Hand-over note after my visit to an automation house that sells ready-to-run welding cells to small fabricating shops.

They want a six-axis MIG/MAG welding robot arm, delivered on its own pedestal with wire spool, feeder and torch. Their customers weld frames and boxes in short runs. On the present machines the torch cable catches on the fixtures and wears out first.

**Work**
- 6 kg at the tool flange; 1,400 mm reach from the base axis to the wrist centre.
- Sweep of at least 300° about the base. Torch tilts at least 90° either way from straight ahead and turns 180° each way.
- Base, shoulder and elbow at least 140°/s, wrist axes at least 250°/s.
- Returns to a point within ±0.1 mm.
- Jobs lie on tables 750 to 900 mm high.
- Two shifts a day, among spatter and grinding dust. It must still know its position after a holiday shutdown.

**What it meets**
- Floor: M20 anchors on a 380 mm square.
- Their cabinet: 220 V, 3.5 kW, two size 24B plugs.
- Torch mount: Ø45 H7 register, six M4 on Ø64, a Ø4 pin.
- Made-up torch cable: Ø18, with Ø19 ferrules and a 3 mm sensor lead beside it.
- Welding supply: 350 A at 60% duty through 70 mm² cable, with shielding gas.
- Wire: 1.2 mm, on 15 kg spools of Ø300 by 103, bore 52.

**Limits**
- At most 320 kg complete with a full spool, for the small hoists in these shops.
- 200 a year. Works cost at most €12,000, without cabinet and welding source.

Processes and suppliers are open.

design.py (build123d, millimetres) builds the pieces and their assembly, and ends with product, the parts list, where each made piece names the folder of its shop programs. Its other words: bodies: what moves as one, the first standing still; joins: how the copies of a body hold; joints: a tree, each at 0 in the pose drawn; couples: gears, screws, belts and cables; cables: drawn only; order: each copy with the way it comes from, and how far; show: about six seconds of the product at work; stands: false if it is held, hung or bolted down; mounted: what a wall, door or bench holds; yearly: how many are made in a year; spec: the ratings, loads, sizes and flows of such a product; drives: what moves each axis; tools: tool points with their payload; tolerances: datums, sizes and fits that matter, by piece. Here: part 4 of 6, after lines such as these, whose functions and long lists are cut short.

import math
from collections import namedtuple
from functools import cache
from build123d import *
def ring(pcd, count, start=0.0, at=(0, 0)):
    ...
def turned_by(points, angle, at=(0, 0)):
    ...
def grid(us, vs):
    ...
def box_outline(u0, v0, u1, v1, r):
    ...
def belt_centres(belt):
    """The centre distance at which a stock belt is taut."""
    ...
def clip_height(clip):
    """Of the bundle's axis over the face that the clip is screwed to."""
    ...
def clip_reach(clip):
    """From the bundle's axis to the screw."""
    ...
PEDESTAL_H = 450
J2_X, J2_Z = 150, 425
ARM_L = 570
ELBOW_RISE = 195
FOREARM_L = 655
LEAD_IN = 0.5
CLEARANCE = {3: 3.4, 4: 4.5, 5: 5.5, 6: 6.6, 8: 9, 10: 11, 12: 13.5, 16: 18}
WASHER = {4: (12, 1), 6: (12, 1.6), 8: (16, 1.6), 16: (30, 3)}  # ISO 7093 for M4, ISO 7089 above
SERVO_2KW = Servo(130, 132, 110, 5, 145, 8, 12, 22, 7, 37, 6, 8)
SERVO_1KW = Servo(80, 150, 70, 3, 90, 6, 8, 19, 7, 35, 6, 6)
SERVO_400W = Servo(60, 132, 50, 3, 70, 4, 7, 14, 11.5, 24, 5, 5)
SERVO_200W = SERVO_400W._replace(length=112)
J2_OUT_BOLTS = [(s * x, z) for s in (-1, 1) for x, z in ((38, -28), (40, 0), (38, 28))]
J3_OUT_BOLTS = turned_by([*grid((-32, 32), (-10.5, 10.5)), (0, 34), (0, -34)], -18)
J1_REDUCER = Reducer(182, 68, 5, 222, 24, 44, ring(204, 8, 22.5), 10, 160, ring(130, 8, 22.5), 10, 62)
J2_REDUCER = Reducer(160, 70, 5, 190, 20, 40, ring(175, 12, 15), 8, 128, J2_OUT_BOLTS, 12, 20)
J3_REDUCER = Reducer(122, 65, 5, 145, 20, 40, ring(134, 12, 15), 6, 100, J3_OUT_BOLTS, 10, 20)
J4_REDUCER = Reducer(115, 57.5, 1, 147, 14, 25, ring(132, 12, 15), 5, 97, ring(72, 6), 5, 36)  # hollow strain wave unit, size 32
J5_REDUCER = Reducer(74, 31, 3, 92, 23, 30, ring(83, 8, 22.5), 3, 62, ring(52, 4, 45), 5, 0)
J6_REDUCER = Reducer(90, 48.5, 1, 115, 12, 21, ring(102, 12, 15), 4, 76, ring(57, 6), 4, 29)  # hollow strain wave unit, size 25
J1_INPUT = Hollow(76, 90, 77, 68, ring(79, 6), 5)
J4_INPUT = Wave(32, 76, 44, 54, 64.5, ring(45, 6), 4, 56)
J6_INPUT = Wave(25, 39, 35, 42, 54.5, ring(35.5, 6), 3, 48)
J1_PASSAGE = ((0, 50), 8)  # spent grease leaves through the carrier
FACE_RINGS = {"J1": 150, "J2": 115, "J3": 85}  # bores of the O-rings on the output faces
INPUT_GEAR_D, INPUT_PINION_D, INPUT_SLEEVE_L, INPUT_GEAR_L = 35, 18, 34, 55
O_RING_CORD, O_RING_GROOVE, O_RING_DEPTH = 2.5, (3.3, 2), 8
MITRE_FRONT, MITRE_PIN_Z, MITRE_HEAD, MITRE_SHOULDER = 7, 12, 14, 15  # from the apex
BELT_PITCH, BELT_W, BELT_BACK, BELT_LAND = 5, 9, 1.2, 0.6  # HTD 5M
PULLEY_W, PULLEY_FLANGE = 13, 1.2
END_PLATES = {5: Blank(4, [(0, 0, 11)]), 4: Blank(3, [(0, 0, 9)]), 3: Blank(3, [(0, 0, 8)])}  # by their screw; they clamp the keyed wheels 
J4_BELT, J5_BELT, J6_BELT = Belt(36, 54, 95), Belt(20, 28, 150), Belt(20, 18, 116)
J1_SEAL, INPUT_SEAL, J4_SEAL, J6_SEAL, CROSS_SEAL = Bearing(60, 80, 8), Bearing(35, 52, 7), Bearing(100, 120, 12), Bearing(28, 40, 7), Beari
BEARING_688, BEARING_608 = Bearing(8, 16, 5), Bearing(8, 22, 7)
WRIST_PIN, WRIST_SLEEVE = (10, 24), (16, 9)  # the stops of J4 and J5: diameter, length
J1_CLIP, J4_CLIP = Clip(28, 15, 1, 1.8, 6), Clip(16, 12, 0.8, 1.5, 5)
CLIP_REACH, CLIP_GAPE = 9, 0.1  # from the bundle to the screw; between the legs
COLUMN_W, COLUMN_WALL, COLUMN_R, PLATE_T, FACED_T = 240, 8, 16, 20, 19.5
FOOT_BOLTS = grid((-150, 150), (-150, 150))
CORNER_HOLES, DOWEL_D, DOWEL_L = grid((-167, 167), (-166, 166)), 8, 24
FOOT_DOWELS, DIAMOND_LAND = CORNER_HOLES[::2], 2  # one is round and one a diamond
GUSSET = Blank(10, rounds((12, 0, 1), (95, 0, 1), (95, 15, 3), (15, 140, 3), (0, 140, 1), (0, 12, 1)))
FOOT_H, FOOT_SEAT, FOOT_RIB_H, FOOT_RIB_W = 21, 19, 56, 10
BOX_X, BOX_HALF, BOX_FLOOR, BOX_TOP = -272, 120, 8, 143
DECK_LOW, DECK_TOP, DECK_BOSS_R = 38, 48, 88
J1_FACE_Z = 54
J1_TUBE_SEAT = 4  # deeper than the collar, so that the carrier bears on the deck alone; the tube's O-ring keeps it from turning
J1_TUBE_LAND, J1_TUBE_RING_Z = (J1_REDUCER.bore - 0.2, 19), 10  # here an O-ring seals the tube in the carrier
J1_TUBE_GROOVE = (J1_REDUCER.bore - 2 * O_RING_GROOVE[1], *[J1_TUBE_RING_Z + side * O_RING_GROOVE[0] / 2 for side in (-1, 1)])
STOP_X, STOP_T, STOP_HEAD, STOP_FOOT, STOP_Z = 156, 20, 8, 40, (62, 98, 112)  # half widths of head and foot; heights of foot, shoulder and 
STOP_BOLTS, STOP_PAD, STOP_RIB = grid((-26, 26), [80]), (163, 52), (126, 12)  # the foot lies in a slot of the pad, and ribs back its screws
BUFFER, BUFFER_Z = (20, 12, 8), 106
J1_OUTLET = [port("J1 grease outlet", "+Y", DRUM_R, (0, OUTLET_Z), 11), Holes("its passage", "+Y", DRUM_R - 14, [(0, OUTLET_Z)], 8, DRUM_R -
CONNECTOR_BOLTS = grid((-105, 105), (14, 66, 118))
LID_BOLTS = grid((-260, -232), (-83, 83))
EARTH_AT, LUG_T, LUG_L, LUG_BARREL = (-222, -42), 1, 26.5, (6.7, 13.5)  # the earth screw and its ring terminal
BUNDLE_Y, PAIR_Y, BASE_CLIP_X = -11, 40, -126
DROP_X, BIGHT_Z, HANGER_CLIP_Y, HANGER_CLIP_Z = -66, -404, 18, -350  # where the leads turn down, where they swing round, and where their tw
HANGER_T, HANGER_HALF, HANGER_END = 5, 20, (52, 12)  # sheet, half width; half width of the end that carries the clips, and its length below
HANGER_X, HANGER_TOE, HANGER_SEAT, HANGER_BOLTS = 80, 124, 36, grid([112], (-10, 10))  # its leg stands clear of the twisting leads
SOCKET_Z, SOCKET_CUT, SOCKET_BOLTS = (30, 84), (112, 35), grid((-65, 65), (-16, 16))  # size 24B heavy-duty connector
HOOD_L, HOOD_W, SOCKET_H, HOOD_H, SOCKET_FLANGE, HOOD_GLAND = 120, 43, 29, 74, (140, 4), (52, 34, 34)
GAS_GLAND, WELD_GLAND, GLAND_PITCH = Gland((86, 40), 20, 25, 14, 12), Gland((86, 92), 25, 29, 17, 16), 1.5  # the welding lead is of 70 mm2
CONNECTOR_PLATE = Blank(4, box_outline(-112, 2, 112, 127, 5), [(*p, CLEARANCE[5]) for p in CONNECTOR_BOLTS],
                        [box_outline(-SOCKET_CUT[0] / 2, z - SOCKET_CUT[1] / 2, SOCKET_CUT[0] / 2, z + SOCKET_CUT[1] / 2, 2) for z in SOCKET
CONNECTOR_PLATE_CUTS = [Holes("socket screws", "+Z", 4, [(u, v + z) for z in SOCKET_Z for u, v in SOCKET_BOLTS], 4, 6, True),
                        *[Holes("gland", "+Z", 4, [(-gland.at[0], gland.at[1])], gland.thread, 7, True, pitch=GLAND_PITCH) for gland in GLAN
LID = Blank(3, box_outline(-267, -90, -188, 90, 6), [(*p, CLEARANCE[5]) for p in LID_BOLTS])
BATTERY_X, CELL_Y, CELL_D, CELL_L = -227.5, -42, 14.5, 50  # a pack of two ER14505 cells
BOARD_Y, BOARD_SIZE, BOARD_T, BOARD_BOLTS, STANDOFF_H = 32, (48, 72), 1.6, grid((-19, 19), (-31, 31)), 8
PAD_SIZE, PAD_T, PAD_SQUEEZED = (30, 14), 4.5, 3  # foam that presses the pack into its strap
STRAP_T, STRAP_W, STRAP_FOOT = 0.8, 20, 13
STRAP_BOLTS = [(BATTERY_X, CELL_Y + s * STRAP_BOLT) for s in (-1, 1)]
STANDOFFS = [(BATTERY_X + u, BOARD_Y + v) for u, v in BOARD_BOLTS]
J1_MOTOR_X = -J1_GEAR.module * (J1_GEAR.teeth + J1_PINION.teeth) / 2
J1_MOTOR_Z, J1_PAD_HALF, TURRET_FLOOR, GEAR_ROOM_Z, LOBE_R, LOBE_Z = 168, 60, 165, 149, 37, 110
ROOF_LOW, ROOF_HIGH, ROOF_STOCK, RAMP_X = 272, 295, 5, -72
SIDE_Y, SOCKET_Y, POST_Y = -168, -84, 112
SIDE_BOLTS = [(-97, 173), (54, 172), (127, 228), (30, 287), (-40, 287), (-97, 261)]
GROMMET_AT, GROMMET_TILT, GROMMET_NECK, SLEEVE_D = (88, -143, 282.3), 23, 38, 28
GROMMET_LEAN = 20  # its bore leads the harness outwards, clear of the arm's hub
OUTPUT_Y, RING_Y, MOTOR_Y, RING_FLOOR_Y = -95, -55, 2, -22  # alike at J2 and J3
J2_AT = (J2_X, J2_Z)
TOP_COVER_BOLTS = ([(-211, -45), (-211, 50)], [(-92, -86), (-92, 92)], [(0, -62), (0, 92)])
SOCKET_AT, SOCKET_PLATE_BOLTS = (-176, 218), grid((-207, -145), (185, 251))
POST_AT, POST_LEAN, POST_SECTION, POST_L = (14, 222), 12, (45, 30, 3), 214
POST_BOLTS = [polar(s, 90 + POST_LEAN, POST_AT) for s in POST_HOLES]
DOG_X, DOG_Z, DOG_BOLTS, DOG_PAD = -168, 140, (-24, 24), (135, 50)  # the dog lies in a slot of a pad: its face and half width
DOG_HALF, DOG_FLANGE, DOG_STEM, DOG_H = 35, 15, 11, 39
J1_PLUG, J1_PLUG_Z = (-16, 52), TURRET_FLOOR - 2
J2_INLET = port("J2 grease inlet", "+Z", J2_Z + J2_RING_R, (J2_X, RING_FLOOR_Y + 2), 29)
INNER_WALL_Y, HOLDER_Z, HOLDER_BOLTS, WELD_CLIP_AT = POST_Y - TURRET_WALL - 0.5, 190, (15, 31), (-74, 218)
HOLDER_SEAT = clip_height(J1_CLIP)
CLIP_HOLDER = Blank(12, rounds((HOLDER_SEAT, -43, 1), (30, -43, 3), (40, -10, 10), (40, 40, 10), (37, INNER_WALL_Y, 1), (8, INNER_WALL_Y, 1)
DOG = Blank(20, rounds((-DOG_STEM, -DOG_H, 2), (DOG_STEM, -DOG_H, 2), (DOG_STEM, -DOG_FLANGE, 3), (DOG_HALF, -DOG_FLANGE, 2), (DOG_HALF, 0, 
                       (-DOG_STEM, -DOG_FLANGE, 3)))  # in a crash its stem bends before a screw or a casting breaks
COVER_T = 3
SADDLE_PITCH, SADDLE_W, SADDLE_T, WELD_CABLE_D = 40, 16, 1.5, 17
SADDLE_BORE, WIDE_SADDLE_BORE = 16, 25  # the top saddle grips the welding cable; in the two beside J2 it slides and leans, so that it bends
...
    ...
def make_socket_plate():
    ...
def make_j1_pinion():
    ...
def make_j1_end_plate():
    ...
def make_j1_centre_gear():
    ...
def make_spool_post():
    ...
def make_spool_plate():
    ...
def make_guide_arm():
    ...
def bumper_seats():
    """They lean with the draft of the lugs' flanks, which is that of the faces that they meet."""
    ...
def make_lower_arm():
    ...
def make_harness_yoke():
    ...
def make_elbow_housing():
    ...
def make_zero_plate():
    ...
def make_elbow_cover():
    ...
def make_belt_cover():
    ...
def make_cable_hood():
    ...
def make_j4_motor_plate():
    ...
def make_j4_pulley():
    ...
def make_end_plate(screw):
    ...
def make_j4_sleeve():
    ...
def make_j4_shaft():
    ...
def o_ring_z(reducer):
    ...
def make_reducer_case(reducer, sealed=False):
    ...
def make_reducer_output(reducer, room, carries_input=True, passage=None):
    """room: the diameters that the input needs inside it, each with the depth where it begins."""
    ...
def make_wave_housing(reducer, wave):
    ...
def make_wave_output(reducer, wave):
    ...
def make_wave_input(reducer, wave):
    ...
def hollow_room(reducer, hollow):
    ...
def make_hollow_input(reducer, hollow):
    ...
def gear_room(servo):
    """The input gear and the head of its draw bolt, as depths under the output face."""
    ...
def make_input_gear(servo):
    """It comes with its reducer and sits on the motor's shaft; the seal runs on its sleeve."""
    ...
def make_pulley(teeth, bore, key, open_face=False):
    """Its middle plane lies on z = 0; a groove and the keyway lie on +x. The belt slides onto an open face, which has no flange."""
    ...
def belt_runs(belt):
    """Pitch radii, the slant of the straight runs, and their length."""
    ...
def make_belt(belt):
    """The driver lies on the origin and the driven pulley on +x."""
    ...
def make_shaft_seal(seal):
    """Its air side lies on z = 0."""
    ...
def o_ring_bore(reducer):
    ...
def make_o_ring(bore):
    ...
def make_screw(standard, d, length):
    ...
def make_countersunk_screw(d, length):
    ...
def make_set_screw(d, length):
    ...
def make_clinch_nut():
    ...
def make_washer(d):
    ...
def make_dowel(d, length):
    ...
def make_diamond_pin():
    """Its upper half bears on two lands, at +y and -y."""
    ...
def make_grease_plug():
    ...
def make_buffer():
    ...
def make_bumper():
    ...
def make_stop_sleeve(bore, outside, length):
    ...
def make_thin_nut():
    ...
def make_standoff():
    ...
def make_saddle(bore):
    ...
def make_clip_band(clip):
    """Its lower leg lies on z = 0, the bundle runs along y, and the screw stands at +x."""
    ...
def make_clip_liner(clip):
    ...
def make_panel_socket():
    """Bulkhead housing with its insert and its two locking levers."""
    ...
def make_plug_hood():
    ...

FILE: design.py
def make_gland(size):
    with BuildPart() as gland:
        add([hexagon(size.across, 0, 6), spun([(0, -8), (size.thread / 2, -8, 0.6), (size.thread / 2, 6), (size.across / 2 - 0.5, 6), (size.across / 2 - 0.5, 27, 4), (0, 27)])])
        add(rod("Z", (0, 0), size.bore, -8, 27), mode=Mode.SUBTRACT)
    return gland.part


def make_battery():
    with BuildPart() as pack:
        with BuildSketch(Plane.YZ):
            with Locations((0, CELL_D / 2)):
                SlotOverall(2 * CELL_D, CELL_D)
        extrude(amount=CELL_L / 2, both=True)
    return pack.part


def make_battery_pad():
    with BuildPart() as pad:
        Box(*PAD_SIZE, PAD_T, align=(Align.CENTER, Align.CENTER, Align.MAX))
    return pad.part


def make_earth_lug():
    """Its barrel looks along -y."""
    barrel, long = LUG_BARREL
    with BuildPart() as lug:
        add([prism("Z", [(0, 0, 6), (0, long - LUG_L, 2.5)], 0, LUG_T), rod("Y", (0, barrel / 2), barrel, -LUG_L, long - LUG_L)])
        add(rod("Z", (0, 0), 6.4, 0, LUG_T), mode=Mode.SUBTRACT)
    return lug.part


def make_welding_socket():
    """With the plug of the arm's welding cable locked in it."""
    with BuildPart() as socket:
        add([prism("Z", box_outline(-20, -29, 20, 29, 3), 0, WELD_FLANGE_T), spun([(0, -14), (11.5, -14), (11.5, 3), (16, 3), (16, 20, 1), (14, 20), (11, WELD_PLUG_L), (0, WELD_PLUG_L)])])
        add(block(-14, 12, 3, 14, 20, 14))  # latch
        add([rod("Z", (x - SOCKET_AT[0], z - SOCKET_AT[1]), CLEARANCE[3], 0, WELD_FLANGE_T) for x, z in WELD_SOCKET_BOLTS], mode=Mode.SUBTRACT)
    return socket.part


def make_grommet():
    neck = GROMMET_NECK / 2
    with BuildPart() as grommet:
        revolve(section([(0, -7), (neck + 3, -7, 1), (neck + 3, -4), (neck, -4), (neck, 4.6), (neck + 5, 4.6, 1), (neck + 5, 16, 2), (0, 16)]), Axis.Z)
        add(Rot(GROMMET_LEAN, 0, 0) * rod("Z", (0, 0), SLEEVE_D + 0.6, -20, 30), mode=Mode.SUBTRACT)
    return grommet.part


def make_port_grommet():
    neck, bore = ELBOW_PORT[1] / 2, PORT_BORE / 2
    return turned_piece([(bore, -ELBOW_WALL - 3, 1), (neck + 2.5, -ELBOW_WALL - 3, 1), (neck + 2.5, -ELBOW_WALL), (neck, -ELBOW_WALL), (neck, 0), (neck + 3, 0), (neck + 3, 3, 1), (bore, 3, 1)])


# ======== Bought: welding gear


def make_spindle():
    """Its flange lies on z = 0 against the spool plate; the hub's brake presses on its end."""
    with BuildPart() as spindle:
        revolve(section([(0, 0), (30, 0), (30, 6, 1), (15, 6), (15, HUB_END + 1), (20, HUB_END + 1), (20, HUB_END + 6, 1), (0, HUB_END + 6)]), Axis.Z)
        add(rod("Z", (0, 0), 10, 0, 22), mode=Mode.SUBTRACT)
    return spindle.part


def make_spool_hub():
    seat = SPOOL_Y - POST_Y
    return turned_piece([(15.1, 6), (20, 6), (20, seat - 5), (45, seat - 5, 1), (45, seat), (25, seat), (25, HUB_END + 1, 1), (15.1, HUB_END + 1)])


def make_spool_nut():
    with BuildPart() as nut:
        revolve(section(tube(50, 70, 0, 10, 0.6)), Axis.Z)
        add([rod("Z", p, 10, 0, 10) for p in ring(76, 8)], mode=Mode.SUBTRACT)
    return nut.part


def make_spool():
    rim, drum, w = SPOOL_D / 2, SPOOL_DRUM / 2, SPOOL_W
    with BuildPart() as spool:
        revolve(section([(drum, 0), (rim, 0), (rim, 3), (drum + 3, 3), (drum + 3, w - 3), (rim, w - 3), (rim, w), (drum, w)]), Axis.Z)
        add(spun(tube(SPOOL_BORE - 1.5, SPOOL_BORE + 8, 0, w)))
        add([block(SPOOL_BORE / 2 + 2, -3, 0, drum + 1, 3, w).rotate(Axis.Z, angle) for angle in (30, 150, 270)])
    return spool.part


def make_wire_coil():
    return turned_piece(tube(SPOOL_DRUM + 6, COIL_D, 3, SPOOL_W - 3))


def make_conduit_fitting():
    return turned_piece(FITTING)


def screw_head(place):
    """The head of a screw that belongs to a bought unit."""
    return (spun([(0, -1), (3.8, -1), (3.8, 3.5, 0.8), (0, 3.5)]) - hexagon(3, 1, 4)).moved(place)


def make_feeder():
    (near, far), foot = FEEDER_WALL_Y, FEEDER_Z + FEEDER_FOOT_T
    with BuildPart() as frame:
        add([prism("Y", FEEDER_PLATE, near, far), prism("Z", box_outline(-250, -46, -90, 40, 4), FEEDER_Z, foot)])
        add([block(INLET_X, -28, foot - 1, -210, 14, 20), block(-112, near, -16, OUTLET_X[0], 14, 16)])  # inlet and outlet blocks
        add(prism("Y", [(-212, 44, 9), (FEED_ROLL[0], PRESSURE_ROLL_Z, 9)], far, -6.1))  # pressure arm
        add([rod("Y", (FEED_ROLL[0], PRESSURE_ROLL_Z), 8, far, 7), rod("Y", (FEED_ROLL[0], PRESSURE_ROLL_Z), 13, 6.1, 9), feeder_motor()])
        add(spun([(0, -22), (5, -22), (5, 0), (10, 0), (10, 30, 2), (0, 30)]).moved(Pos(KNOB_AT[0], -4, KNOB_AT[1]) * Rot(0, 90 - KNOB_ANGLE, 0)))  # pressure knob
        add([*[rod("Y", p, 11, near - 3, near) for p in FEEDER_STUDS], prism("Y", box_outline(-206, -53, -194, -41, 1), near - 5, near)])
        add([screw_head(facing("-Y", level, p)) for level, p in (*[(near - 3, p) for p in FEEDER_STUDS], *[(-28, p) for p in INLET_SCREWS])])
        add(rod("Y", (-200, -47), 5, near - 5, near), mode=Mode.SUBTRACT)  # a square nut
        add([rod("X", (0, 0), 12, INLET_X, INLET_X + 14), rod("X", (0, 0), 16, OUTLET_X[0] - 14, OUTLET_X[0]), rod("X", (0, 0), 4, INLET_X, 0), rod("Y", FEED_ROLL, 10.2, near - 20, far)], mode=Mode.SUBTRACT)
        add([rod("Z", p, BUSH_D, FEEDER_Z, foot) for p in FEEDER_BOLTS], mode=Mode.SUBTRACT)
    return frame.part

def feeder_motor():
    near = FEEDER_WALL_Y[0]
    along = Pos(*FEED_MOTOR) * Rot(0, 90 - FEED_MOTOR_ANGLE, 0)
    (x0, y0, z0), (x1, _, z1) = FEEDER_PLUG
    with BuildPart() as motor:
        add(spun([(0, 0), (GEARBOX_D / 2, 0), (GEARBOX_D / 2, near - GEARBOX_Y, 3), (14, near - GEARBOX_Y), (13, near - GEARBOX_Y + 10, 2), (0, near - GEARBOX_Y + 10)]).moved(facing("-Y", near, FEED_ROLL)))
        add([rod("Y", p, 13, GEARBOX_Y + 2, near) for p in GEARBOX_SCREWS])
        add([screw_head(facing("-Y", GEARBOX_Y + 2, p)) for p in GEARBOX_SCREWS])
        add(spun([(0, -52), (12, -52, 2), (12, -22), (26, -8), (FEED_MOTOR_D / 2 + 0.5, -8), (FEED_MOTOR_D / 2 + 0.5, 0), (FEED_MOTOR_D / 2, 0), (FEED_MOTOR_D / 2, FEED_MOTOR_L, 5),
                  (12, FEED_MOTOR_L), (10, FEED_MOTOR_L + 5), (0, FEED_MOTOR_L + 5)]).moved(along))
        add([prism("Z", [(0, 0, 20), (*p, 6)], -8, -2).moved(along) for p in FEED_MOTOR_EARS])  # the ears of the motor's flange
        add([screw_head(along * Pos(*p, -2)) for p in FEED_MOTOR_EARS])
        add(spun([(0, -50), (4, -50), (4, 0), (9, 4), (13, 18), (13, 40), (7, math.dist(*FEEDER_PLUG)), (0, math.dist(*FEEDER_PLUG))]).moved(Plane((x0, y0, z0), z_dir=(x1 - x0, 0, z1 - z0)).location))  # lead and plug
    return motor.part


def make_feed_roll():
    return turned_piece([(0, FEEDER_WALL_Y[0] - 19.7), (5, FEEDER_WALL_Y[0] - 19.7), (5, -6), (FEED_ROLL_D / 2, -6, 0.5), (FEED_ROLL_D / 2, 6, 0.5), (9, 6), (9, 16, 1), (0, 16)])


def make_pressure_roll():
    return turned_piece(tube(8, PRESSURE_ROLL_D, -6, 6, 0.5))


def make_feeder_outlet():
    start, end = OUTLET_X
    with BuildPart() as outlet:
        add(spun([(2, start - 12), (8, start - 12, 1), (8, start), (11, start), (11, end - 26), (10, end - 26), (10, end, 1), (2, end)]).moved(facing("+X", 0)))
        add(prism("Y", box_outline(OUTLET_LUG[0] - 11, OUTLET_FOOT, OUTLET_LUG[0] + 11, OUTLET_LUG[1], 4), -OUTLET_HALF, OUTLET_HALF))  # clamp of the welding cable
        add([screw_head(facing("-Z", OUTLET_FOOT, (OUTLET_SCREWS[0], 0))), rod("Z", (OUTLET_SCREWS[1], 0), 10, OUTLET_FOOT, 0)])
        add([rod("X", (0, 0), POWER_PIN[0], end - POWER_PIN[1] - 1, end), rod("Z", (OUTLET_SCREWS[1], 0), 4, OUTLET_FOOT, 0)], mode=Mode.SUBTRACT)
        add([rod("Y", (OUTLET_LUG[0], z), NIPPLE_D, 0, OUTLET_HALF + NIPPLE_L) for z in GAS_NIPPLES])
        add([rod("X", (0, 0), 4, start, end), rod("X", (0, 0), LINER_SEAL[0], start - 12, start - 12 + LINER_SEAL[1]), rod("Z", (OUTLET_LUG[0], 0), 3, GAS_NIPPLES[1] - 2, OUTLET_LUG[1])], mode=Mode.SUBTRACT)
        add([rod("Y", (OUTLET_LUG[0], z), 2.5, 0, OUTLET_HALF + NIPPLE_L) for z in GAS_NIPPLES], mode=Mode.SUBTRACT)
    return outlet.part


def make_power_pin():
    """The shoulder of its ferrule lies on z = 0, and its flat looks along +x."""
    (pin, long), (ferrule, high), (at, wide, flat) = POWER_PIN, FERRULE, PIN_FLAT
    with BuildPart() as fitting:
        revolve(section([(2, -long), (pin / 2 - 0.02, -long, 1), (pin / 2 - 0.02, 0), (ferrule / 2, 0, 1), (ferrule / 2, high, 0.5), (2, high)]), Axis.Z)
        add(block(flat, -pin, -at - wide / 2, pin, pin, wide / 2 - at), mode=Mode.SUBTRACT)
    return fitting.part


def make_liner_seal():
    return turned_piece(tube(WIRE_D + 0.1, LINER_SEAL[0], 0, LINER_SEAL[1], 0.3))


def make_gas_valve():
    wide, body, high = VALVE_SIZE
    with BuildPart() as valve:
        add([prism("Z", box_outline(-wide / 2, -wide / 2, wide / 2, wide / 2, 2), 0, body), prism("Z", box_outline(-wide / 2, -wide / 2, wide / 2, wide / 2, 6), body, high, 1)])
        add([rod("X", p, NIPPLE_D, 0, wide / 2 + NIPPLE_L) for p in VALVE_PORTS])
        add([rod("Z", p, 4, 0, 8) for p in VALVE_BOLTS], mode=Mode.SUBTRACT)
    return valve.part


def make_collision_sensor():
    """With the torch's holder. It looks down its z from the tool flange."""
    (flange, thick), (holder, end), (spigot, deep), (pilot, high) = SENSOR_FLANGE, TORCH_BODY[0], NECK_SPIGOT, FLANGE_BORE
    with BuildPart() as sensor:
        revolve(section([(TORCH_BORE / 2, 0.5 - high, 1), (pilot / 2 - 0.01, 0.5 - high, 0.5), (pilot / 2 - 0.01, 0), (flange / 2, 0), (flange / 2, thick, 1), (SENSOR_BODY / 2, thick), (SENSOR_BODY / 2, SENSOR_L, 2),
                         (holder / 2, SENSOR_L), (holder / 2, end, 1), (NECK_THREAD[0] / 2, end), (NECK_THREAD[0] / 2, NECK_SEAT, 0.8), (spigot / 2, NECK_SEAT), (spigot / 2, NECK_SEAT - deep),
                         (2, NECK_SEAT - deep), (2, TORCH_SEAT), (TORCH_BORE / 2, TORCH_SEAT)]), Axis.Z)
        add([rod("Z", (0, 0), POWER_PIN[0], TORCH_SEAT, TORCH_SEAT + POWER_PIN[1] + 1), rod("X", (0, TORCH_SEAT + PIN_FLAT[0]), 6, 0, SENSOR_BODY)], mode=Mode.SUBTRACT)  # socket of the power pin
        add([spun(tube(flange - 2 * BOOT_BEAD[0], flange + 1, *BOOT_BEAD[1:])), *[rod("Z", p, CLEARANCE[4], 0, thick) for p in TOOL_BOLTS], rod("Z", TOOL_PIN_AT, TOOL_PIN[0] + 0.02, 0, thick),
             key_block(spigot, NECK_KEY, NECK_SEAT - 8, NECK_SEAT, 0.2), *[rod("X", (0, end - 3.2), 2.5, holder / 2 - 3, holder).rotate(Axis.Z, angle) for angle in HOLDER_HOLES]], mode=Mode.SUBTRACT)
    return sensor.part


def make_neck_nut():
    (_, start), (outside, end), (flange, thick) = *TORCH_BODY[:2], NECK_FLANGE
    with BuildPart() as nut:
        revolve(section([(NECK_THREAD[0] / 2, start + 0.5), (outside / 2, start + 0.5, 0.6), (outside / 2, end, 0.6), (flange / 2 - 2, end), (flange / 2 - 2, NECK_SEAT + thick),
                         (NECK_THREAD[0] / 2, NECK_SEAT + thick)]), Axis.Z)
        add([spun(tube(outside - 2, outside + 1, z - 0.7, z + 0.7)) for z in NUT_RIBS], mode=Mode.SUBTRACT)
    return nut.part


def make_sensor_boot():
    (r0, z0), (r1, z1) = BOOT[0], BOOT[-1]
    lip, neck = BOOT_STRETCH * TORCH_BODY[0][0] / 2, BOOT_STRETCH * SENSOR_FLANGE[0] / 2
    bead, bead_from, bead_to = SENSOR_FLANGE[0] / 2 - BOOT_BEAD[0], *BOOT_BEAD[1:]
    with BuildPart() as boot:
        with BuildSketch(Plane.XZ):
            with BuildLine():
                Spline(*BOOT)
                Polyline((r1, z1), (lip, z1), (lip, z1 - BOOT_WALL), (r1 - BOOT_WALL, z1 - BOOT_WALL))
                Spline((r1 - BOOT_WALL, z1 - BOOT_WALL), *[(r - BOOT_WALL, z) for r, z in BOOT[-2:1:-1]], (r0 - BOOT_WALL, SENSOR_FLANGE[1]))
                Polyline((r0 - BOOT_WALL, SENSOR_FLANGE[1]), (neck, SENSOR_FLANGE[1] - 1), (neck, bead_to), (bead, bead_to), (bead, bead_from), (neck, bead_from), (neck, z0), (r0, z0))
            make_face()
        revolve(axis=Axis.Z)
    return boot.part


def past_the_bend():
    """The place where the torch's neck leaves its bend, looking along the nozzle."""
    return Pos(-NECK_BEND_R, 0, NECK_STRAIGHT) * Rot(0, -NECK_BEND, 0) * Pos(NECK_BEND_R, 0, 0)


def make_torch_neck():
    (_, nut), (collar, start), (clamp, end), (spigot, deep), (flange, thick) = *TORCH_BODY[1:], NECK_CLAMP, NECK_SPIGOT, NECK_FLANGE
    bore = Face(contour([(0, 0, NECK_D / 2)], level=NECK_STRAIGHT), [contour([(0, 0, 2)], level=NECK_STRAIGHT)])
    with BuildPart() as neck:
        revolve(section([(2, NECK_SEAT - deep), (spigot / 2, NECK_SEAT - deep, 1), (spigot / 2, NECK_SEAT), (flange / 2, NECK_SEAT), (flange / 2, NECK_SEAT + thick), (flange / 2 - 2.2, NECK_SEAT + thick),
                         (flange / 2 - 2.2, nut + 1), (collar / 2, nut + 1, 0.6), (collar / 2, start, 1), (NECK_D / 2, start), (NECK_D / 2, NECK_STRAIGHT), (2, NECK_STRAIGHT)]), Axis.Z)
        add([key_block(spigot, NECK_KEY, NECK_SEAT - 7, NECK_SEAT), prism("Z", box_outline(-clamp / 2, -clamp / 2, clamp / 2, clamp / 2, 6), start, end),
             rod("Y", (-5, (start + end) / 2), 9, clamp / 2, clamp / 2 + 3)])
        add(rod("Z", (0, 0), 4, NECK_SEAT - deep, end), mode=Mode.SUBTRACT)
        revolve(bore, Axis((-NECK_BEND_R, 0, NECK_STRAIGHT), (0, -1, 0)), NECK_BEND)
        add((spun(tube(4, NECK_D, 0, TIP_FROM)) - rod("Z", (0, 0), TIP_STUD[0], TIP_FROM - TIP_STUD[1] - 1, TIP_FROM)).moved(past_the_bend()))
    return neck.part


def make_contact_tip():
    """With the gas diffuser that carries it and the nozzle."""
    with BuildPart() as tip:
        revolve(section([(2, TIP_FROM - TIP_STUD[1]), (TIP_STUD[0] / 2, TIP_FROM - TIP_STUD[1], LEAD_IN), (TIP_STUD[0] / 2, TIP_FROM), (NOZZLE_D[0] / 2 - 0.5, TIP_FROM, 1),
                         (NOZZLE_D[0] / 2 - 0.5, NOZZLE_FROM), (NOZZLE_THREAD[0] / 2, NOZZLE_FROM), (NOZZLE_THREAD[0] / 2, NOZZLE_FROM + 14), (4, NOZZLE_FROM + 18),
                         (4, NOZZLE_TO - 2, 1.5), (WIRE_D / 2 + 0.1, NOZZLE_TO - 2), (WIRE_D / 2 + 0.1, NOZZLE_FROM + 26), (2, NOZZLE_FROM + 26)]), Axis.Z)
        add(rod("Y", (0, NOZZLE_FROM + 22), 3, -5, 5), mode=Mode.SUBTRACT)  # the gas leaves here
    return tip.part


def make_nozzle():
    root, mouth = (d / 2 for d in NOZZLE_D)
    grooves = [(root - deep, NOZZLE_FROM + z + half) for z in NOZZLE_GROOVES for deep, half in ((0, -1), (0.6, 0), (0, 1))]
    return turned_piece([(8, NOZZLE_FROM), (root, NOZZLE_FROM), *grooves, (root, NOZZLE_TO - 20), (mouth, NOZZLE_TO), (mouth - 1.2, NOZZLE_TO), (8, NOZZLE_TO - 20)])


# ======== Where the pieces stand

BASE = Pos(0, 0, PEDESTAL_H)
ARM = BASE * Pos(J2_X, 0, J2_Z)
ELBOW = ARM * Pos(0, 0, ARM_L + ELBOW_RISE)
WRIST = ELBOW * Pos(FOREARM_L, 0, 0)
FLIP = Rot(180, 0, 0)


def on(frame, face, level, points=((0, 0),), spin=0):
    return [frame * facing(face, level, p, spin) for p in points]


def plugged(frame, *ports, sunk=0):
    return [place * Pos(0, 0, -sunk) for holes in ports for place in on(frame, holes.face, holes.level, holes.points)]


def face_ring(axis):
    """The O-ring in the groove under a reducer's output face."""
    return REDUCERS[axis] * Pos(0, 0, O_RING_GROOVE[1] / 2) * make_o_ring(FACE_RINGS[axis])


def belt_drive(belt, face, level, driver, driven):
    """The places of a belt and of its two pulleys, which are turned so that their grooves meet its teeth."""
    (_, r2, slant, run), start = belt_runs(belt), spot(face, level, driver)
    frame = ELBOW * Plane(start, spot(face, level, driven) - start, way(face)).location
    top = 90 - math.degrees(slant)
    return frame, frame * Rot(0, 0, top + 180 / belt.driver), frame * Pos(belt_centres(belt), 0, 0) * Rot(0, 0, top + math.degrees((run - BELT_PITCH / 2) / r2))


def rotor_under(pulley, servo):
    return pulley * Pos(0, 0, -servo.shoulder - PULLEY_W / 2)


def reducer_screws(place, reducer, from_behind=False):
    return on(place, "-Z", -reducer.flange_to, reducer.bolts) if from_behind else on(place, "+Z", -reducer.flange_from, reducer.bolts)


def motor_screws(place, servo):
    return on(place, "-Z", -servo.flange, ring(servo.pcd, 4, 45))


def clip_screws(clip, *places):
    return [place * Pos(clip_reach(clip), 0, 2 * clip.sheet + CLIP_GAPE) for place in places]


J4_LOOP, J4_DRIVER, J4_DRIVEN = belt_drive(J4_BELT, "-X", J4_BELT_X, (J4_MOTOR_Y, 0), (0, 0))
J5_LOOP, J5_DRIVER, J5_DRIVEN = belt_drive(J5_BELT, "+Y", BELT_Y, J5_MOTOR, J5_AT)
J6_LOOP, J6_DRIVER, J6_DRIVEN = belt_drive(J6_BELT, "-Y", -BELT_Y, J6_MOTOR, J5_AT)
SERVOS = {"J1": SERVO_2KW, "J2": SERVO_2KW, "J3": SERVO_1KW, "J4": SERVO_400W, "J5": SERVO_200W, "J6": SERVO_200W}
MOTORS = {"J1": BASE * facing("-Z", J1_MOTOR_Z, (J1_MOTOR_X, 0)), "J2": BASE * facing("-Y", MOTOR_Y, J2_AT), "J3": ELBOW * facing("-Y", MOTOR_Y, J3_AT),
          "J4": ELBOW * facing("-X", J4_PLATE_X, (J4_MOTOR_Y, 0)), "J5": ELBOW * facing("+Y", PLATE_Y, J5_MOTOR), "J6": ELBOW * facing("-Y", -PLATE_Y, J6_MOTOR)}
ENCODERS = {axis: MOTORS[axis] * Rot(0, 0, spin) for axis, spin in zip(MOTORS, (-90, 0, -90, 0, 65, 45))}  # turned so that the sockets face their cables
ROTORS = MOTORS | {"J4": rotor_under(J4_DRIVER, SERVO_400W), "J5": rotor_under(J5_DRIVER, SERVO_200W), "J6": rotor_under(J6_DRIVER, SERVO_200W)}
GEARBOXES = {"J1": J1_REDUCER, "J2": J2_REDUCER, "J3": J3_REDUCER, "J4": J4_REDUCER, "J5": J5_REDUCER, "J6": J6_REDUCER}
REDUCERS = {"J1": BASE * facing("-Z", J1_FACE_Z), "J2": BASE * facing("-Y", OUTPUT_Y, J2_AT), "J3": ELBOW * facing("-Y", OUTPUT_Y, J3_AT),
            "J4": ELBOW * facing("+X", J4_FACE_X), "J5": ELBOW * facing("-Y", J5_FACE_Y, J5_AT), "J6": WRIST * facing("-Z", J6_FACE_Z)}
J1_GEAR_PLACE = BASE * Pos(0, 0, J1_FACE_Z + J1_INPUT.depth)
J1_PINION_PLACE = MOTORS["J1"] * Pos(0, 0, SERVO_2KW.shoulder + J1_PINION_L) * FLIP
J4_INPUT_PLACE = J4_DRIVEN * FLIP * Pos(0, 0, J4_FACE_X - J4_BELT_X)
J4_PULLEY_PLACE = J4_DRIVEN * Pos(0, 0, -J4_PULLEY_W / 2)
J5_INPUT_PLACE = J5_DRIVEN * FLIP * Pos(0, 0, BELT_Y - J5_FACE_Y)
CROSS_SHAFT = J6_DRIVEN * Pos(0, 0, -BELT_Y - UPRIGHT_Y)
UPRIGHT_SHAFT = WRIST * facing("-Z", 0, (0, UPRIGHT_Y))
CROSS_PHASE = CROSS_SHAFT.x_axis.direction.get_signed_angle(way("+X"), way("-Y"))
MITRE_PINS = [shaft * facing("+Y", 0, (0, MITRE_PIN_Z)) for shaft in (CROSS_SHAFT, UPRIGHT_SHAFT)]
CROSS_BEARINGS = on(WRIST * facing("-Y", NEAR_CHEEK[0]), "+Z", 0) + on(WRIST * facing("-Y", NEAR_CHEEK[0]), "+Z", TRUNNION_L - BEARING_688.width)
UPRIGHT_BEARINGS = [UPRIGHT_SHAFT * Pos(0, 0, z) for z in (MITRE_SHOULDER, -CEILING_Z - BEARING_608.width)]
TORCH = REDUCERS["J6"] * Pos(0, 0, FLANGE_T)
J6_RING_PLACE = WRIST * facing("-Z", WRIST_RING_Z[0])
J4_PIN_SEAT = REDUCERS["J4"] * facing("-Y", J4_PIN_HOLE.level, *J4_PIN_HOLE.points)
J5_PIN_SEAT = ELBOW * facing("-Y", J5_PIN_Y, J5_PIN_AT)
PANEL = BASE * facing("-X", BOX_X - CONNECTOR_PLATE.thickness, spin=180)
BATTERY_Z = BOX_TOP - PAD_SQUEEZED - CELL_D
BATTERY = BASE * Pos(BATTERY_X, CELL_Y, BATTERY_Z)
EARTH = BASE * Pos(*EARTH_AT, BOX_FLOOR)
ARM_EARTH = ARM * facing("-Y", ARM_EARTH_Y, ARM_EARTH_AT, 180)
VALVE = ELBOW * Pos(*VALVE_AT, DECK_Z)
BOARD_Z = BOX_TOP - STANDOFF_H - BOARD_T
BOARD = BASE * facing("-Z", BOARD_Z + BOARD_T, (BATTERY_X, BOARD_Y))
HOOD = ELBOW * facing("-Y", ELBOW_COVER_Y - COVER_T, HOOD_AT, HOOD_ANGLE)
GUIDE = BASE * facing("-Y", POST_Y + BRACKET_T, GUIDE_AT, GUIDE_ANGLE)
GUIDE_EYE = GUIDE * facing("+X", 2 * BRACKET_T - BRACKET_BEND / 2, (GUIDE_HOLE[1], BRACKET_BEND / 2 - GUIDE_HOLE[0] - BRACKET_T))
INLET = ELBOW * facing("-X", INLET_X)
SPOOL = BASE * facing("+Y", SPOOL_Y, SPOOL_AT)
SPINDLE = BASE * facing("+Y", POST_Y, SPOOL_AT)
SADDLES = [BASE * facing("-Y", SIDE_Y - COVER_T, *SIDE_SADDLE), *[ARM * facing("-Y", SADDLE_PAD_Y, at, tilt) for at, tilt in SADDLE_PADS]]
YOKE_PLACE = ARM * facing("-Y", YOKE_Y, *SADDLE_PADS[1]) * Rot(-90, 0, 0) * Pos(0, 0, -YOKE.thickness / 2)
FEEDER_FOOT = FEEDER_Z + FEEDER_FOOT_T
J4_CLIP_PLACE = ELBOW * J4_CLIP_SEAT
BASE_CLIPS = on(BASE, "-Z", DECK_LOW, grid([BASE_CLIP_X], (BUNDLE_Y, PAIR_Y)), 90)
HANGER_PLACE = BASE * facing("+X", clip_height(J1_CLIP), (0, HANGER_CLIP_Z), 90)
HANGER_CLIPS = [BASE * facing("-X", clip_height(J1_CLIP), (side * HANGER_CLIP_Y, HANGER_CLIP_Z), spin) for side, spin in ((-1, 180), (1, 0))]
TURRET_CLIPS = [BASE * facing("-X", HOLDER_SEAT, (BUNDLE_Y, HOLDER_Z), 180), BASE * facing("-Y", INNER_WALL_Y, WELD_CLIP_AT, 90)]

PLACES = {
    "Gusset": [Rot(0, 0, angle) * facing("-Y", GUSSET.thickness / 2, (COLUMN_W / 2, PLATE_T)) for angle in range(0, 360, 90)],
    "Foot washer": on(BASE, "+Z", FOOT_SEAT, FOOT_BOLTS),
    "Stop buffer": [BASE * facing(face, -way(face).Y * STOP_HEAD, (STOP_X + STOP_T / 2, BUFFER_Z)) for face in ("+Y", "-Y")],
    "Panel socket": [PANEL * Pos(0, z, 0) for z in SOCKET_Z],
    "Plug hood": [PANEL * Pos(0, z, SOCKET_H) for z in SOCKET_Z],
    "Standoff": on(BASE, "-Z", BOX_TOP, STANDOFFS),
    "Turret grease plug": on(BASE, "+Z", J1_PLUG_Z, [J1_PLUG]) + plugged(BASE, J2_INLET, sunk=1),
    "Arm grease plug": plugged(ARM, ARM_OUTLETS),
    "Wrist grease plug": on(WRIST, "+Y", WRIST_PLUG_Y, [WRIST_PLUG]) + plugged(WRIST, *WRIST_PORTS, sunk=1),
    "Forearm washer": on(ELBOW, "+X", ROOT_X, FOREARM_BOLTS),
    "Saddle nut": on(BASE, "+Y", SIDE_Y, SIDE_NUTS),
    "Bumper": [ARM * seat for seat in bumper_seats()],
    "Base clip band": BASE_CLIPS, "Base clip liner": BASE_CLIPS,
    "Hanger clip band": HANGER_CLIPS, "Hanger clip liner": HANGER_CLIPS,
    "Turret clip band": TURRET_CLIPS, "Turret clip liner": TURRET_CLIPS,
    "Cable tie": [ELBOW * facing("+X", x) for x in TIES_X],
    "Zero plate": [ELBOW * facing("-Y", level, at) for level, at in ZERO_PLATES],
    "Insulating bush": on(ELBOW, "+Z", FEEDER_FOOT, FEEDER_BOLTS),
    "Feeder washer": on(ELBOW, "+Z", FEEDER_FOOT + BUSH_COLLAR[1], FEEDER_BOLTS),
    "Keeper washer": on(WRIST, "-Z", CEILING_Z, KEEPERS),
    "Cross bearing inner ring": CROSS_BEARINGS, "Cross bearing outer ring": CROSS_BEARINGS,
    "Upright bearing inner ring": UPRIGHT_BEARINGS, "Upright bearing outer ring": UPRIGHT_BEARINGS,
}

# What holds a wheel on the end of its shaft: body, thread, length of the screw, the wheel's outer face
END_SCREWS = {
    "J4 driver": ("J4 rotor", 5, 16, J4_DRIVER * Pos(0, 0, PULLEY_W / 2)),
    "J5 driver": ("J5 rotor", 5, 16, J5_DRIVER * Pos(0, 0, PULLEY_W / 2)),
    "J5 pulley": ("J5 input", 4, 12, J5_DRIVEN * Pos(0, 0, PULLEY_W / 2)),
    "J6 driver": ("J6 rotor", 5, 16, J6_DRIVER * Pos(0, 0, PULLEY_W / 2)),
    "J6 pulley": ("cross shaft", 3, 10, J6_DRIVEN * Pos(0, 0, PULLEY_W / 2)),
    "J6 pinion": ("upright shaft", 3, 10, UPRIGHT_SHAFT * Pos(0, 0, -J6_GEAR_Z)),
}
Screws = namedtuple("Screws", "body d length places standard", defaults=["ISO4762"])
BUTTON, SET_SCREW, COUNTERSUNK = "ISO7380", "ISO4026", "ISO10642"
SCREWS = {
    "Foot bolt": Screws("base", 16, 40, on(BASE, "+Z", FOOT_SEAT + WASHER[16][1], FOOT_BOLTS)),
    "Carrier screw": Screws("base", 10, 30, on(BASE, "-Z", DECK_LOW + 2, J1_REDUCER.out_bolts)),
    "Stop screw": Screws("base", 12, 25, on(BASE, "+X", STOP_X + STOP_T - 12, STOP_BOLTS)),
    "Connector plate screw": Screws("base", 5, 12, on(PANEL, "+Z", 0, CONNECTOR_BOLTS)),
    "Panel socket screw": Screws("base", 4, 8, on(PANEL, "+Z", SOCKET_FLANGE[1], CONNECTOR_PLATE_CUTS[0].points)),
    "Lid screw": Screws("base", 5, 10, on(BASE, "+Z", BOX_TOP + LID.thickness, LID_BOLTS)),
    "Earth screw": Screws("base", 6, 8, [EARTH * Pos(0, 0, LUG_T)]),

    "Strap screw": Screws("base", 3, 4, on(BASE, "-Z", BOX_TOP - STRAP_T, STRAP_BOLTS), BUTTON),
    "Board screw": Screws("base", 3, 6, on(BASE, "-Z", BOARD_Z, STANDOFFS), BUTTON),
    "Base clip screw": Screws("base", J1_CLIP.screw, 10, clip_screws(J1_CLIP, *BASE_CLIPS), BUTTON),
    "Hanger screw": Screws("base", 6, 16, on(BASE, "-Z", HANGER_SEAT - HANGER_T, HANGER_BOLTS)),
    "Hanger clip screw": Screws("base", J1_CLIP.screw, 10, clip_screws(J1_CLIP, *HANGER_CLIPS), BUTTON),
    "Turret clip screw": Screws("turret", J1_CLIP.screw, 10, clip_screws(J1_CLIP, *TURRET_CLIPS), BUTTON),
    "Clip holder screw": Screws("turret", 5, 20, on(BASE, "+Y", POST_Y, grid(HOLDER_BOLTS, [HOLDER_Z]))),
    "J1 reducer screw": Screws("turret", 10, 35, reducer_screws(REDUCERS["J1"], J1_REDUCER)),
    "Centre gear screw": Screws("J1 input", 5, 16, on(J1_GEAR_PLACE, "+Z", J1_GEAR_W - 5, J1_INPUT.bolts)),
    "Dog screw": Screws("turret", 10, 30, on(BASE, "-Z", DOG_Z - DOG_FLANGE, grid([DOG_X], DOG_BOLTS))),
    "J1 pinion screw": Screws("J1 rotor", 8, 20, on(J1_PINION_PLACE, "-Z", -END_PLATE.thickness)),
    "J1 motor screw": Screws("turret", 8, 20, motor_screws(MOTORS["J1"], SERVO_2KW)),
    "J2 reducer screw": Screws("turret", 8, 35, reducer_screws(REDUCERS["J2"], J2_REDUCER)),
    "J2 motor screw": Screws("turret", 8, 25, motor_screws(MOTORS["J2"], SERVO_2KW)),
    "J2 draw bolt": Screws("J2 rotor", 8, 40, on(MOTORS["J2"], "+Z", SERVO_2KW.shoulder + INPUT_GEAR_L)),
    "Top cover screw": Screws("turret", 5, 10, on(BASE, "+Z", ROOF_LOW + COVER_T, TOP_COVER_BOLTS[0]) + on(BASE, "+Z", ROOF_HIGH + COVER_T, TOP_COVER_BOLTS[2])),
    "Top cover bolt": Screws("turret", 8, 12, on(BASE, "+Z", ROOF_LOW + COVER_T, TOP_COVER_BOLTS[1])),
    "Side cover screw": Screws("turret", 4, 10, on(BASE, "-Y", SIDE_Y - COVER_T, SIDE_BOLTS), BUTTON),
    "Socket plate screw": Screws("turret", 4, 10, on(BASE, "-Y", SOCKET_Y - SOCKET_PLATE.thickness, SOCKET_PLATE_BOLTS), BUTTON),
    "Welding socket screw": Screws("turret", 3, 6, on(BASE, "-Y", SOCKET_Y - SOCKET_PLATE.thickness - WELD_FLANGE_T, WELD_SOCKET_BOLTS), BUTTON),
    "Side saddle screw": Screws("turret", 6, 10, on(SADDLES[0], "+Z", SADDLE_T, ring(SADDLE_PITCH, 2))),
    "Post screw": Screws("turret", 8, 12, on(BASE, "+Y", POST_Y + POST_SECTION[2], POST_BOLTS)),
    "Spindle screw": Screws("turret", 10, 20, on(BASE, "-Y", POST_Y - BRACKET_T, [SPOOL_AT])),
    "J2 output screw": Screws("lower arm", 12, 40, on(ARM, "-Y", BOSS_Y + 7, J2_OUT_BOLTS)),
    "J3 output screw": Screws("lower arm", 10, 35, on(ARM, "-Y", BOSS_Y + 7, turned_by(J3_OUT_BOLTS, 0, (0, ARM_L)))),
    "Arm saddle screw": Screws("lower arm", 6, 12, [place for saddle in SADDLES[1:] for place in on(saddle, "+Z", SADDLE_T, ring(SADDLE_PITCH, 2))]),
    "Yoke screw": Screws("lower arm", 5, 20, on(ARM, "-Y", SADDLE_PAD_Y, YOKE_BOLTS)),
    "Arm pad screw": Screws("lower arm", 5, 10, on(ARM, "-Y", SADDLE_PAD_Y, PAD_BOLTS)),
    "Jack hole screw": Screws("lower arm", 8, 8, plugged(ARM, JACK_HOLES), SET_SCREW),
    "Arm earth screw": Screws("lower arm", 6, 10, [ARM_EARTH * Pos(0, 0, LUG_T)], BUTTON),
    "J3 reducer screw": Screws("elbow", 6, 30, reducer_screws(REDUCERS["J3"], J3_REDUCER)),
    "J3 motor screw": Screws("elbow", 6, 20, motor_screws(MOTORS["J3"], SERVO_1KW)),
    "J3 draw bolt": Screws("J3 rotor", 6, 40, on(MOTORS["J3"], "+Z", SERVO_1KW.shoulder + INPUT_GEAR_L)),
    "J4 reducer screw": Screws("elbow", 5, 20, reducer_screws(REDUCERS["J4"], J4_REDUCER, True)),
    "J4 pulley screw": Screws("J4 input", 4, 12, on(J4_PULLEY_PLACE, "+Z", J4_PULLEY_W, J4_INPUT.bolts)),
    "J4 motor screw": Screws("elbow", 4, 12, motor_screws(MOTORS["J4"], SERVO_400W)),
    "J4 plate screw": Screws("elbow", 4, 16, on(MOTORS["J4"], "+Z", MOTOR_PLATE_T, J4_PLATE_BOLTS)),
    "Belt cover screw": Screws("elbow", 4, 12, on(ELBOW, "-X", BARREL_X[0] - BELT_COVER.thickness, BELT_COVER_BOLTS)),
    "Sleeve screw": Screws("elbow", 4, 10, on(ELBOW, "-X", BARREL_X[0] - BELT_COVER.thickness - 5, SLEEVE_BOLTS)),
    "Seal ring screw": Screws("elbow", 4, 12, on(ELBOW, "+X", BARREL_X[1] + SEAL_RING_T - 4.5, SEAL_RING_BOLTS)),
    "J4 clip screw": Screws("elbow", J4_CLIP.screw, 10, clip_screws(J4_CLIP, J4_CLIP_PLACE), BUTTON),
    "Elbow cover screw": Screws("elbow", 4, 10, on(ELBOW, "-Y", ELBOW_COVER_Y - COVER_T, ELBOW_COVER_BOLTS), BUTTON),
    "Hood screw": Screws("elbow", 3, 8, on(HOOD, "+Z", HOOD_WALL + 1, HOOD_BOLTS), BUTTON),
    "Tray screw": Screws("elbow", 8, 16, on(ELBOW, "+Z", TRAY_Z + TRAY_T, TRAY_BOLTS)),
    "Feeder screw": Screws("elbow", 6, 20, on(ELBOW, "+Z", FEEDER_FOOT + BUSH_COLLAR[1] + WASHER[6][1], FEEDER_BOLTS)),
    "Valve screw": Screws("elbow", 4, 12, on(VALVE, "-Z", -DECK_T, VALVE_BOLTS)),
    "Feeder pin screw": Screws("elbow", 4, 8, on(ELBOW, "-Z", -PIN_FLAT[2] - 8, [(OUTLET_SCREWS[1], 0)])),
    "Blanking screw": Screws("forearm", 6, 6, plugged(ELBOW, *FIXTURE_HOLES), SET_SCREW),
    "J4 shaft screw": Screws("forearm", 5, 20, on(REDUCERS["J4"], "+Z", J4_SCREW_SEAT, J4_REDUCER.out_bolts)),
    "Forearm screw": Screws("forearm", 8, 45, on(ELBOW, "+X", ROOT_X + WASHER[8][1], FOREARM_BOLTS)),
    "J5 reducer screw": Screws("forearm", 3, 16, reducer_screws(REDUCERS["J5"], J5_REDUCER, True)),
    "J5 motor screw": Screws("forearm", 4, 12, motor_screws(MOTORS["J5"], SERVO_200W)),
    "J5 plate screw": Screws("forearm", 4, 12, on(ELBOW, "+Y", PLATE_Y + MOTOR_PLATE_T, turned_by(J5_PLATE_BOLTS, 0, J5_MOTOR))),
    "J6 motor screw": Screws("forearm", 4, 12, motor_screws(MOTORS["J6"], SERVO_200W)),
    "J6 plate screw": Screws("forearm", 4, 12, on(MOTORS["J6"], "+Z", MOTOR_PLATE_T, J6_PLATE_BOLTS)),
    "Bearing cap screw": Screws("forearm", 4, 12, on(WRIST, "-Y", CAP_Y - CAP_T + 4, CAP_BOLTS)),
    "Near cover screw": Screws("forearm", 4, 25, on(ELBOW, "-Y", COVER_SINK - BEAM_OUT - COVER_H, COVER_BOLTS)),
    "Far cover screw": Screws("forearm", 4, 25, on(ELBOW, "+Y", BEAM_OUT + COVER_H - COVER_SINK, COVER_BOLTS)),
    "J5 output screw": Screws("wrist", 5, 16, on(WRIST, "-Y", FAR_CHEEK[0] + 5, J5_REDUCER.out_bolts)),
    "Trunnion screw": Screws("wrist", 4, 12, on(WRIST, "-Y", NEAR_CHEEK[0] - TRUNNION_FLANGE, TRUNNION_BOLTS)),
    "Keeper screw": Screws("wrist", 4, 8, on(WRIST, "-Z", CEILING_Z - WASHER[4][1], KEEPERS), BUTTON),
    "Grease outlet screw": Screws("wrist", 6, 6, plugged(WRIST, MITRE_OUTLET[0], sunk=0.5), SET_SCREW),
    "J6 reducer screw": Screws("wrist", 4, 30, reducer_screws(REDUCERS["J6"], J6_REDUCER)),
    "J6 gear screw": Screws("J6 input", 3, 12, on(WRIST, "+Z", J6_GEAR_Z + J6_GEAR_W, J6_INPUT.bolts)),
    "Flange screw": Screws("flange", 4, 12, on(REDUCERS["J6"], "+Z", FLANGE_T - FLANGE_SINK, J6_REDUCER.out_bolts)),
    "Torch screw": Screws("flange", 4, 16, on(TORCH, "+Z", SENSOR_FLANGE[1], TOOL_BOLTS)),
    "Torch pin screw": Screws("flange", 6, 8, on(TORCH, "+X", PIN_FLAT[2] + 8, [(0, TORCH_SEAT + PIN_FLAT[0])]), SET_SCREW),
    **{f"{wheel} screw": Screws(body, d, length, [face * Pos(0, 0, END_PLATES[d].thickness)], COUNTERSUNK) for wheel, (body, d, length, face) in END_SCREWS.items()},
}


def screws(name):
    _, d, length, places, standard = SCREWS[name]
    screw = make_set_screw(d, length) if standard == SET_SCREW else make_countersunk_screw(d, length) if standard == COUNTERSUNK else make_screw(standard, d, length)
    return [place * screw for place in places]


def end_plate(wheel):
    _, d, _, face = END_SCREWS[wheel]
    return face * make_end_plate(d)


if __name__ == "__main__":
    assembly = Compound(children=[
        Pos(0, 0, 0) * make_floor_plate(),  # Floor plate-1
        Pos(0, 0, PLATE_T) * make_column(),  # Column-1
        *[place * make_gusset() for place in PLACES["Gusset"]],  # Gusset
        BASE * Pos(0, 0, -FACED_T) * make_top_plate(),  # Top plate-1
        BASE * Pos(*FOOT_DOWELS[0], -DOWEL_L / 2) * make_dowel(DOWEL_D, DOWEL_L),  # Dowel-1
        BASE * Pos(*FOOT_DOWELS[1], -DOWEL_L / 2) * make_diamond_pin(),  # Diamond pin-1
        *[place * make_washer(16) for place in PLACES["Foot washer"]],  # Foot washer
        BASE * make_base(),  # Base-1
        BASE * Pos(0, 0, J1_FACE_Z - J1_TUBE_SEAT) * make_j1_cable_tube(),  # J1 cable tube-1
        BASE * Pos(0, 0, J1_FACE_Z - J1_TUBE_SEAT + J1_TUBE_RING_Z) * make_o_ring(J1_TUBE_GROOVE[0]),  # Tube O-ring-1
        EARTH * make_earth_lug(),  # Earth lug-1
        *[place * make_clip_band(J1_CLIP) for place in BASE_CLIPS],  # Base clip band
        *[place * make_clip_liner(J1_CLIP) for place in BASE_CLIPS],  # Base clip liner
        HANGER_PLACE * make_harness_hanger(),  # Harness hanger-1
        *[place * make_clip_band(J1_CLIP) for place in HANGER_CLIPS],  # Hanger clip band
        *[place * make_clip_liner(J1_CLIP) for place in HANGER_CLIPS],  # Hanger clip liner
        plugged(BASE, J1_OUTLET[0], sunk=1.5)[0] * make_grease_plug(),  # Base grease plug-1
        face_ring("J1"),  # J1 face O-ring-1
        BASE * facing("+X", STOP_X) * make_j1_stop(),  # J1 stop-1
        *[place * make_buffer() for place in PLACES["Stop buffer"]],  # Stop buffer
        PANEL * Pos(0, 0, -CONNECTOR_PLATE.thickness) * make_connector_plate(),  # Connector plate-1
        *[place * make_panel_socket() for place in PLACES["Panel socket"]],  # Panel socket
        *[place * make_plug_hood() for place in PLACES["Plug hood"]],  # Plug hood
        PANEL * Pos(-GAS_GLAND.at[0], GAS_GLAND.at[1]) * Rot(0, 0, 30) * make_gland(GAS_GLAND),  # Cable gland-1
        PANEL * Pos(-WELD_GLAND.at[0], WELD_GLAND.at[1]) * Rot(0, 0, 30) * make_gland(WELD_GLAND),  # Welding gland-1
        BASE * Pos(0, 0, BOX_TOP) * make_battery_lid(),  # Battery lid-1
        BATTERY * make_battery(),  # Encoder battery-1
        BASE * Pos(BATTERY_X, CELL_Y, BOX_TOP) * make_battery_pad(),  # Battery pad-1
        BATTERY * facing("+Z", -STRAP_T, spin=90) * make_battery_strap(),  # Battery strap-1
        *[place * make_standoff() for place in PLACES["Standoff"]],  # Standoff
        BOARD * make_battery_board(),  # Battery board-1
        REDUCERS["J1"] * make_reducer_output(J1_REDUCER, hollow_room(J1_REDUCER, J1_INPUT), passage=J1_PASSAGE),  # J1 reducer output-1
        REDUCERS["J1"] * make_reducer_case(J1_REDUCER, True),  # J1 reducer case-1
        REDUCERS["J1"] * make_hollow_input(J1_REDUCER, J1_INPUT),  # J1 reducer input-1
        REDUCERS["J1"] * Pos(0, 0, o_ring_z(J1_REDUCER)) * make_o_ring(o_ring_bore(J1_REDUCER)),  # J1 O-ring-1
        MOTORS["J1"] * Pos(0, 0, SERVO_2KW.spigot + O_RING_GROOVE[1] / 2) * make_o_ring(SERVO_2KW.pilot - 2 * O_RING_CORD),  # Motor O-ring-1
        J1_GEAR_PLACE * make_j1_centre_gear(),  # J1 centre gear-1
        J1_PINION_PLACE * make_j1_pinion(),  # J1 pinion-1
        J1_PINION_PLACE * FLIP * make_j1_end_plate(),  # J1 end plate-1
        BASE * facing("-Z", GEAR_ROOM_Z + 1 + J1_SEAL.width) * make_shaft_seal(J1_SEAL),  # J1 seal-1
        BASE * make_turret(),  # Turret-1
        BASE * Pos(0, 0, HOLDER_Z - CLIP_HOLDER.thickness / 2) * make_clip_holder(),  # Clip holder-1
        *[place * make_clip_band(J1_CLIP) for place in TURRET_CLIPS],  # Turret clip band
        *[place * make_clip_liner(J1_CLIP) for place in TURRET_CLIPS],  # Turret clip liner
        BASE * facing("+X", DOG_X - DOG.thickness / 2, (0, DOG_Z)) * make_j1_dog(),  # J1 dog-1
        *[place * make_grease_plug() for place in PLACES["Turret grease plug"]],  # Turret grease plug
        BASE * Pos(0, 0, ROOF_LOW) * make_top_cover(),  # Top cover-1
        BASE * make_window_shroud(),  # Window shroud-1
        BASE * facing("-Y", SIDE_Y) * make_side_cover(),  # Side cover-1
        *[place * make_clinch_nut() for place in PLACES["Saddle nut"]],  # Saddle nut
        SADDLES[0] * make_saddle(WIDE_SADDLE_BORE),  # Side saddle-1
        BASE * facing("-Y", SOCKET_Y) * make_socket_plate(),  # Socket plate-1
        BASE * facing("-Y", SOCKET_Y - SOCKET_PLATE.thickness, SOCKET_AT) * make_welding_socket(),  # Welding socket-1
        BASE * grommet_place() * make_grommet(),  # Grommet-1
        BASE * Pos(POST_AT[0], POST_Y + POST_SECTION[1] / 2, POST_AT[1]) * Rot(0, -POST_LEAN, 0) * make_spool_post(),  # Spool post-1
        BASE * facing("-Y", POST_Y, SPOOL_AT, SPOOL_PLATE_TILT) * make_spool_plate(),  # Spool plate-1
        GUIDE * make_guide_arm(),  # Guide arm-1
        GUIDE_EYE * make_conduit_fitting(),  # Guide fitting-1
        GUIDE_EYE * facing("-Z", -BRACKET_T) * make_thin_nut(),  # Guide nut-1
        SPINDLE * make_spindle(),  # Spindle-1
        SPINDLE * make_spool_hub(),  # Spool hub-1
        SPOOL * make_spool(),  # Spool-1
        SPOOL * make_wire_coil(),  # Wire coil-1
        SPOOL * Pos(0, 0, SPOOL_W) * make_spool_nut(),  # Spool nut-1
        REDUCERS["J2"] * make_reducer_case(J2_REDUCER, True),  # J2 reducer case-1
        REDUCERS["J2"] * make_reducer_output(J2_REDUCER, gear_room(SERVO_2KW), False),  # J2 reducer output-1
        MOTORS["J2"] * Pos(0, 0, SERVO_2KW.shoulder) * make_input_gear(SERVO_2KW),  # J2 reducer input-1
        REDUCERS["J2"] * Pos(0, 0, o_ring_z(J2_REDUCER)) * make_o_ring(o_ring_bore(J2_REDUCER)),  # J2 O-ring-1
        MOTORS["J2"] * Pos(0, 0, SERVO_2KW.shoulder) * make_shaft_seal(INPUT_SEAL),  # J2 seal-1
        ARM * make_lower_arm(),  # Lower arm-1
        YOKE_PLACE * make_harness_yoke(),  # Harness yoke-1
        *[place * make_bumper() for place in PLACES["Bumper"]],  # Bumper
        SADDLES[1] * make_saddle(WIDE_SADDLE_BORE),  # Arm saddle-1
        SADDLES[2] * make_saddle(SADDLE_BORE),  # Top saddle-1
        *[place * make_grease_plug() for place in PLACES["Arm grease plug"]],  # Arm grease plug
        ARM_EARTH * make_earth_lug(),  # Arm earth lug-1
        face_ring("J2"),  # J2 face O-ring-1
        face_ring("J3"),  # J3 face O-ring-1
        REDUCERS["J3"] * make_reducer_case(J3_REDUCER, True),  # J3 reducer case-1
        REDUCERS["J3"] * make_reducer_output(J3_REDUCER, gear_room(SERVO_1KW), False),  # J3 reducer output-1
        MOTORS["J3"] * Pos(0, 0, SERVO_1KW.shoulder) * make_input_gear(SERVO_1KW),  # J3 reducer input-1
        REDUCERS["J3"] * Pos(0, 0, o_ring_z(J3_REDUCER)) * make_o_ring(o_ring_bore(J3_REDUCER)),  # J3 O-ring-1

        MOTORS["J3"] * Pos(0, 0, SERVO_1KW.shoulder) * make_shaft_seal(INPUT_SEAL),  # J3 seal-1
        ELBOW * make_elbow_housing(),  # Elbow housing-1
        *[place * make_zero_plate() for place in PLACES["Zero plate"]],  # Zero plate
        plugged(ELBOW, J3_INLET)[0] * make_grease_plug(),  # Elbow grease plug-1
        ELBOW * facing("+Y", ELBOW_NECK_Y[1], ELBOW_PORT[0]) * make_port_grommet(),  # Port grommet-1
        ELBOW * facing("-Y", ELBOW_COVER_Y) * make_elbow_cover(),  # Elbow cover-1
        HOOD * make_cable_hood(),  # Cable hood-1
        REDUCERS["J4"] * make_wave_housing(J4_REDUCER, J4_INPUT),  # J4 reducer case-1
        REDUCERS["J4"] * make_wave_output(J4_REDUCER, J4_INPUT),  # J4 reducer output-1
        J4_INPUT_PLACE * make_wave_input(J4_REDUCER, J4_INPUT),  # J4 reducer input-1
        J4_PULLEY_PLACE * make_j4_pulley(),  # J4 pulley-1
        J4_DRIVER * make_pulley(J4_BELT.driver, SERVO_400W.shaft, SERVO_400W.key),  # J4 driver-1
        J4_LOOP * make_belt(J4_BELT),  # J4 belt-1
        MOTORS["J4"] * make_j4_motor_plate(),  # J4 motor plate-1
        ELBOW * facing("+X", BARREL_X[0] - BELT_COVER.thickness) * make_belt_cover(),  # Belt cover-1
        ELBOW * facing("+X", BARREL_X[0] - BELT_COVER.thickness) * make_j4_sleeve(),  # J4 sleeve-1
        REDUCERS["J4"] * make_j4_shaft(),  # J4 shaft-1
        J4_PIN_SEAT * Pos(0, 0, WRIST_SLEEVE[1] - WRIST_PIN[1]) * make_dowel(*WRIST_PIN),  # J4 stop pin-1
        J4_PIN_SEAT * make_stop_sleeve(WRIST_PIN[0], *WRIST_SLEEVE),  # J4 stop sleeve-1
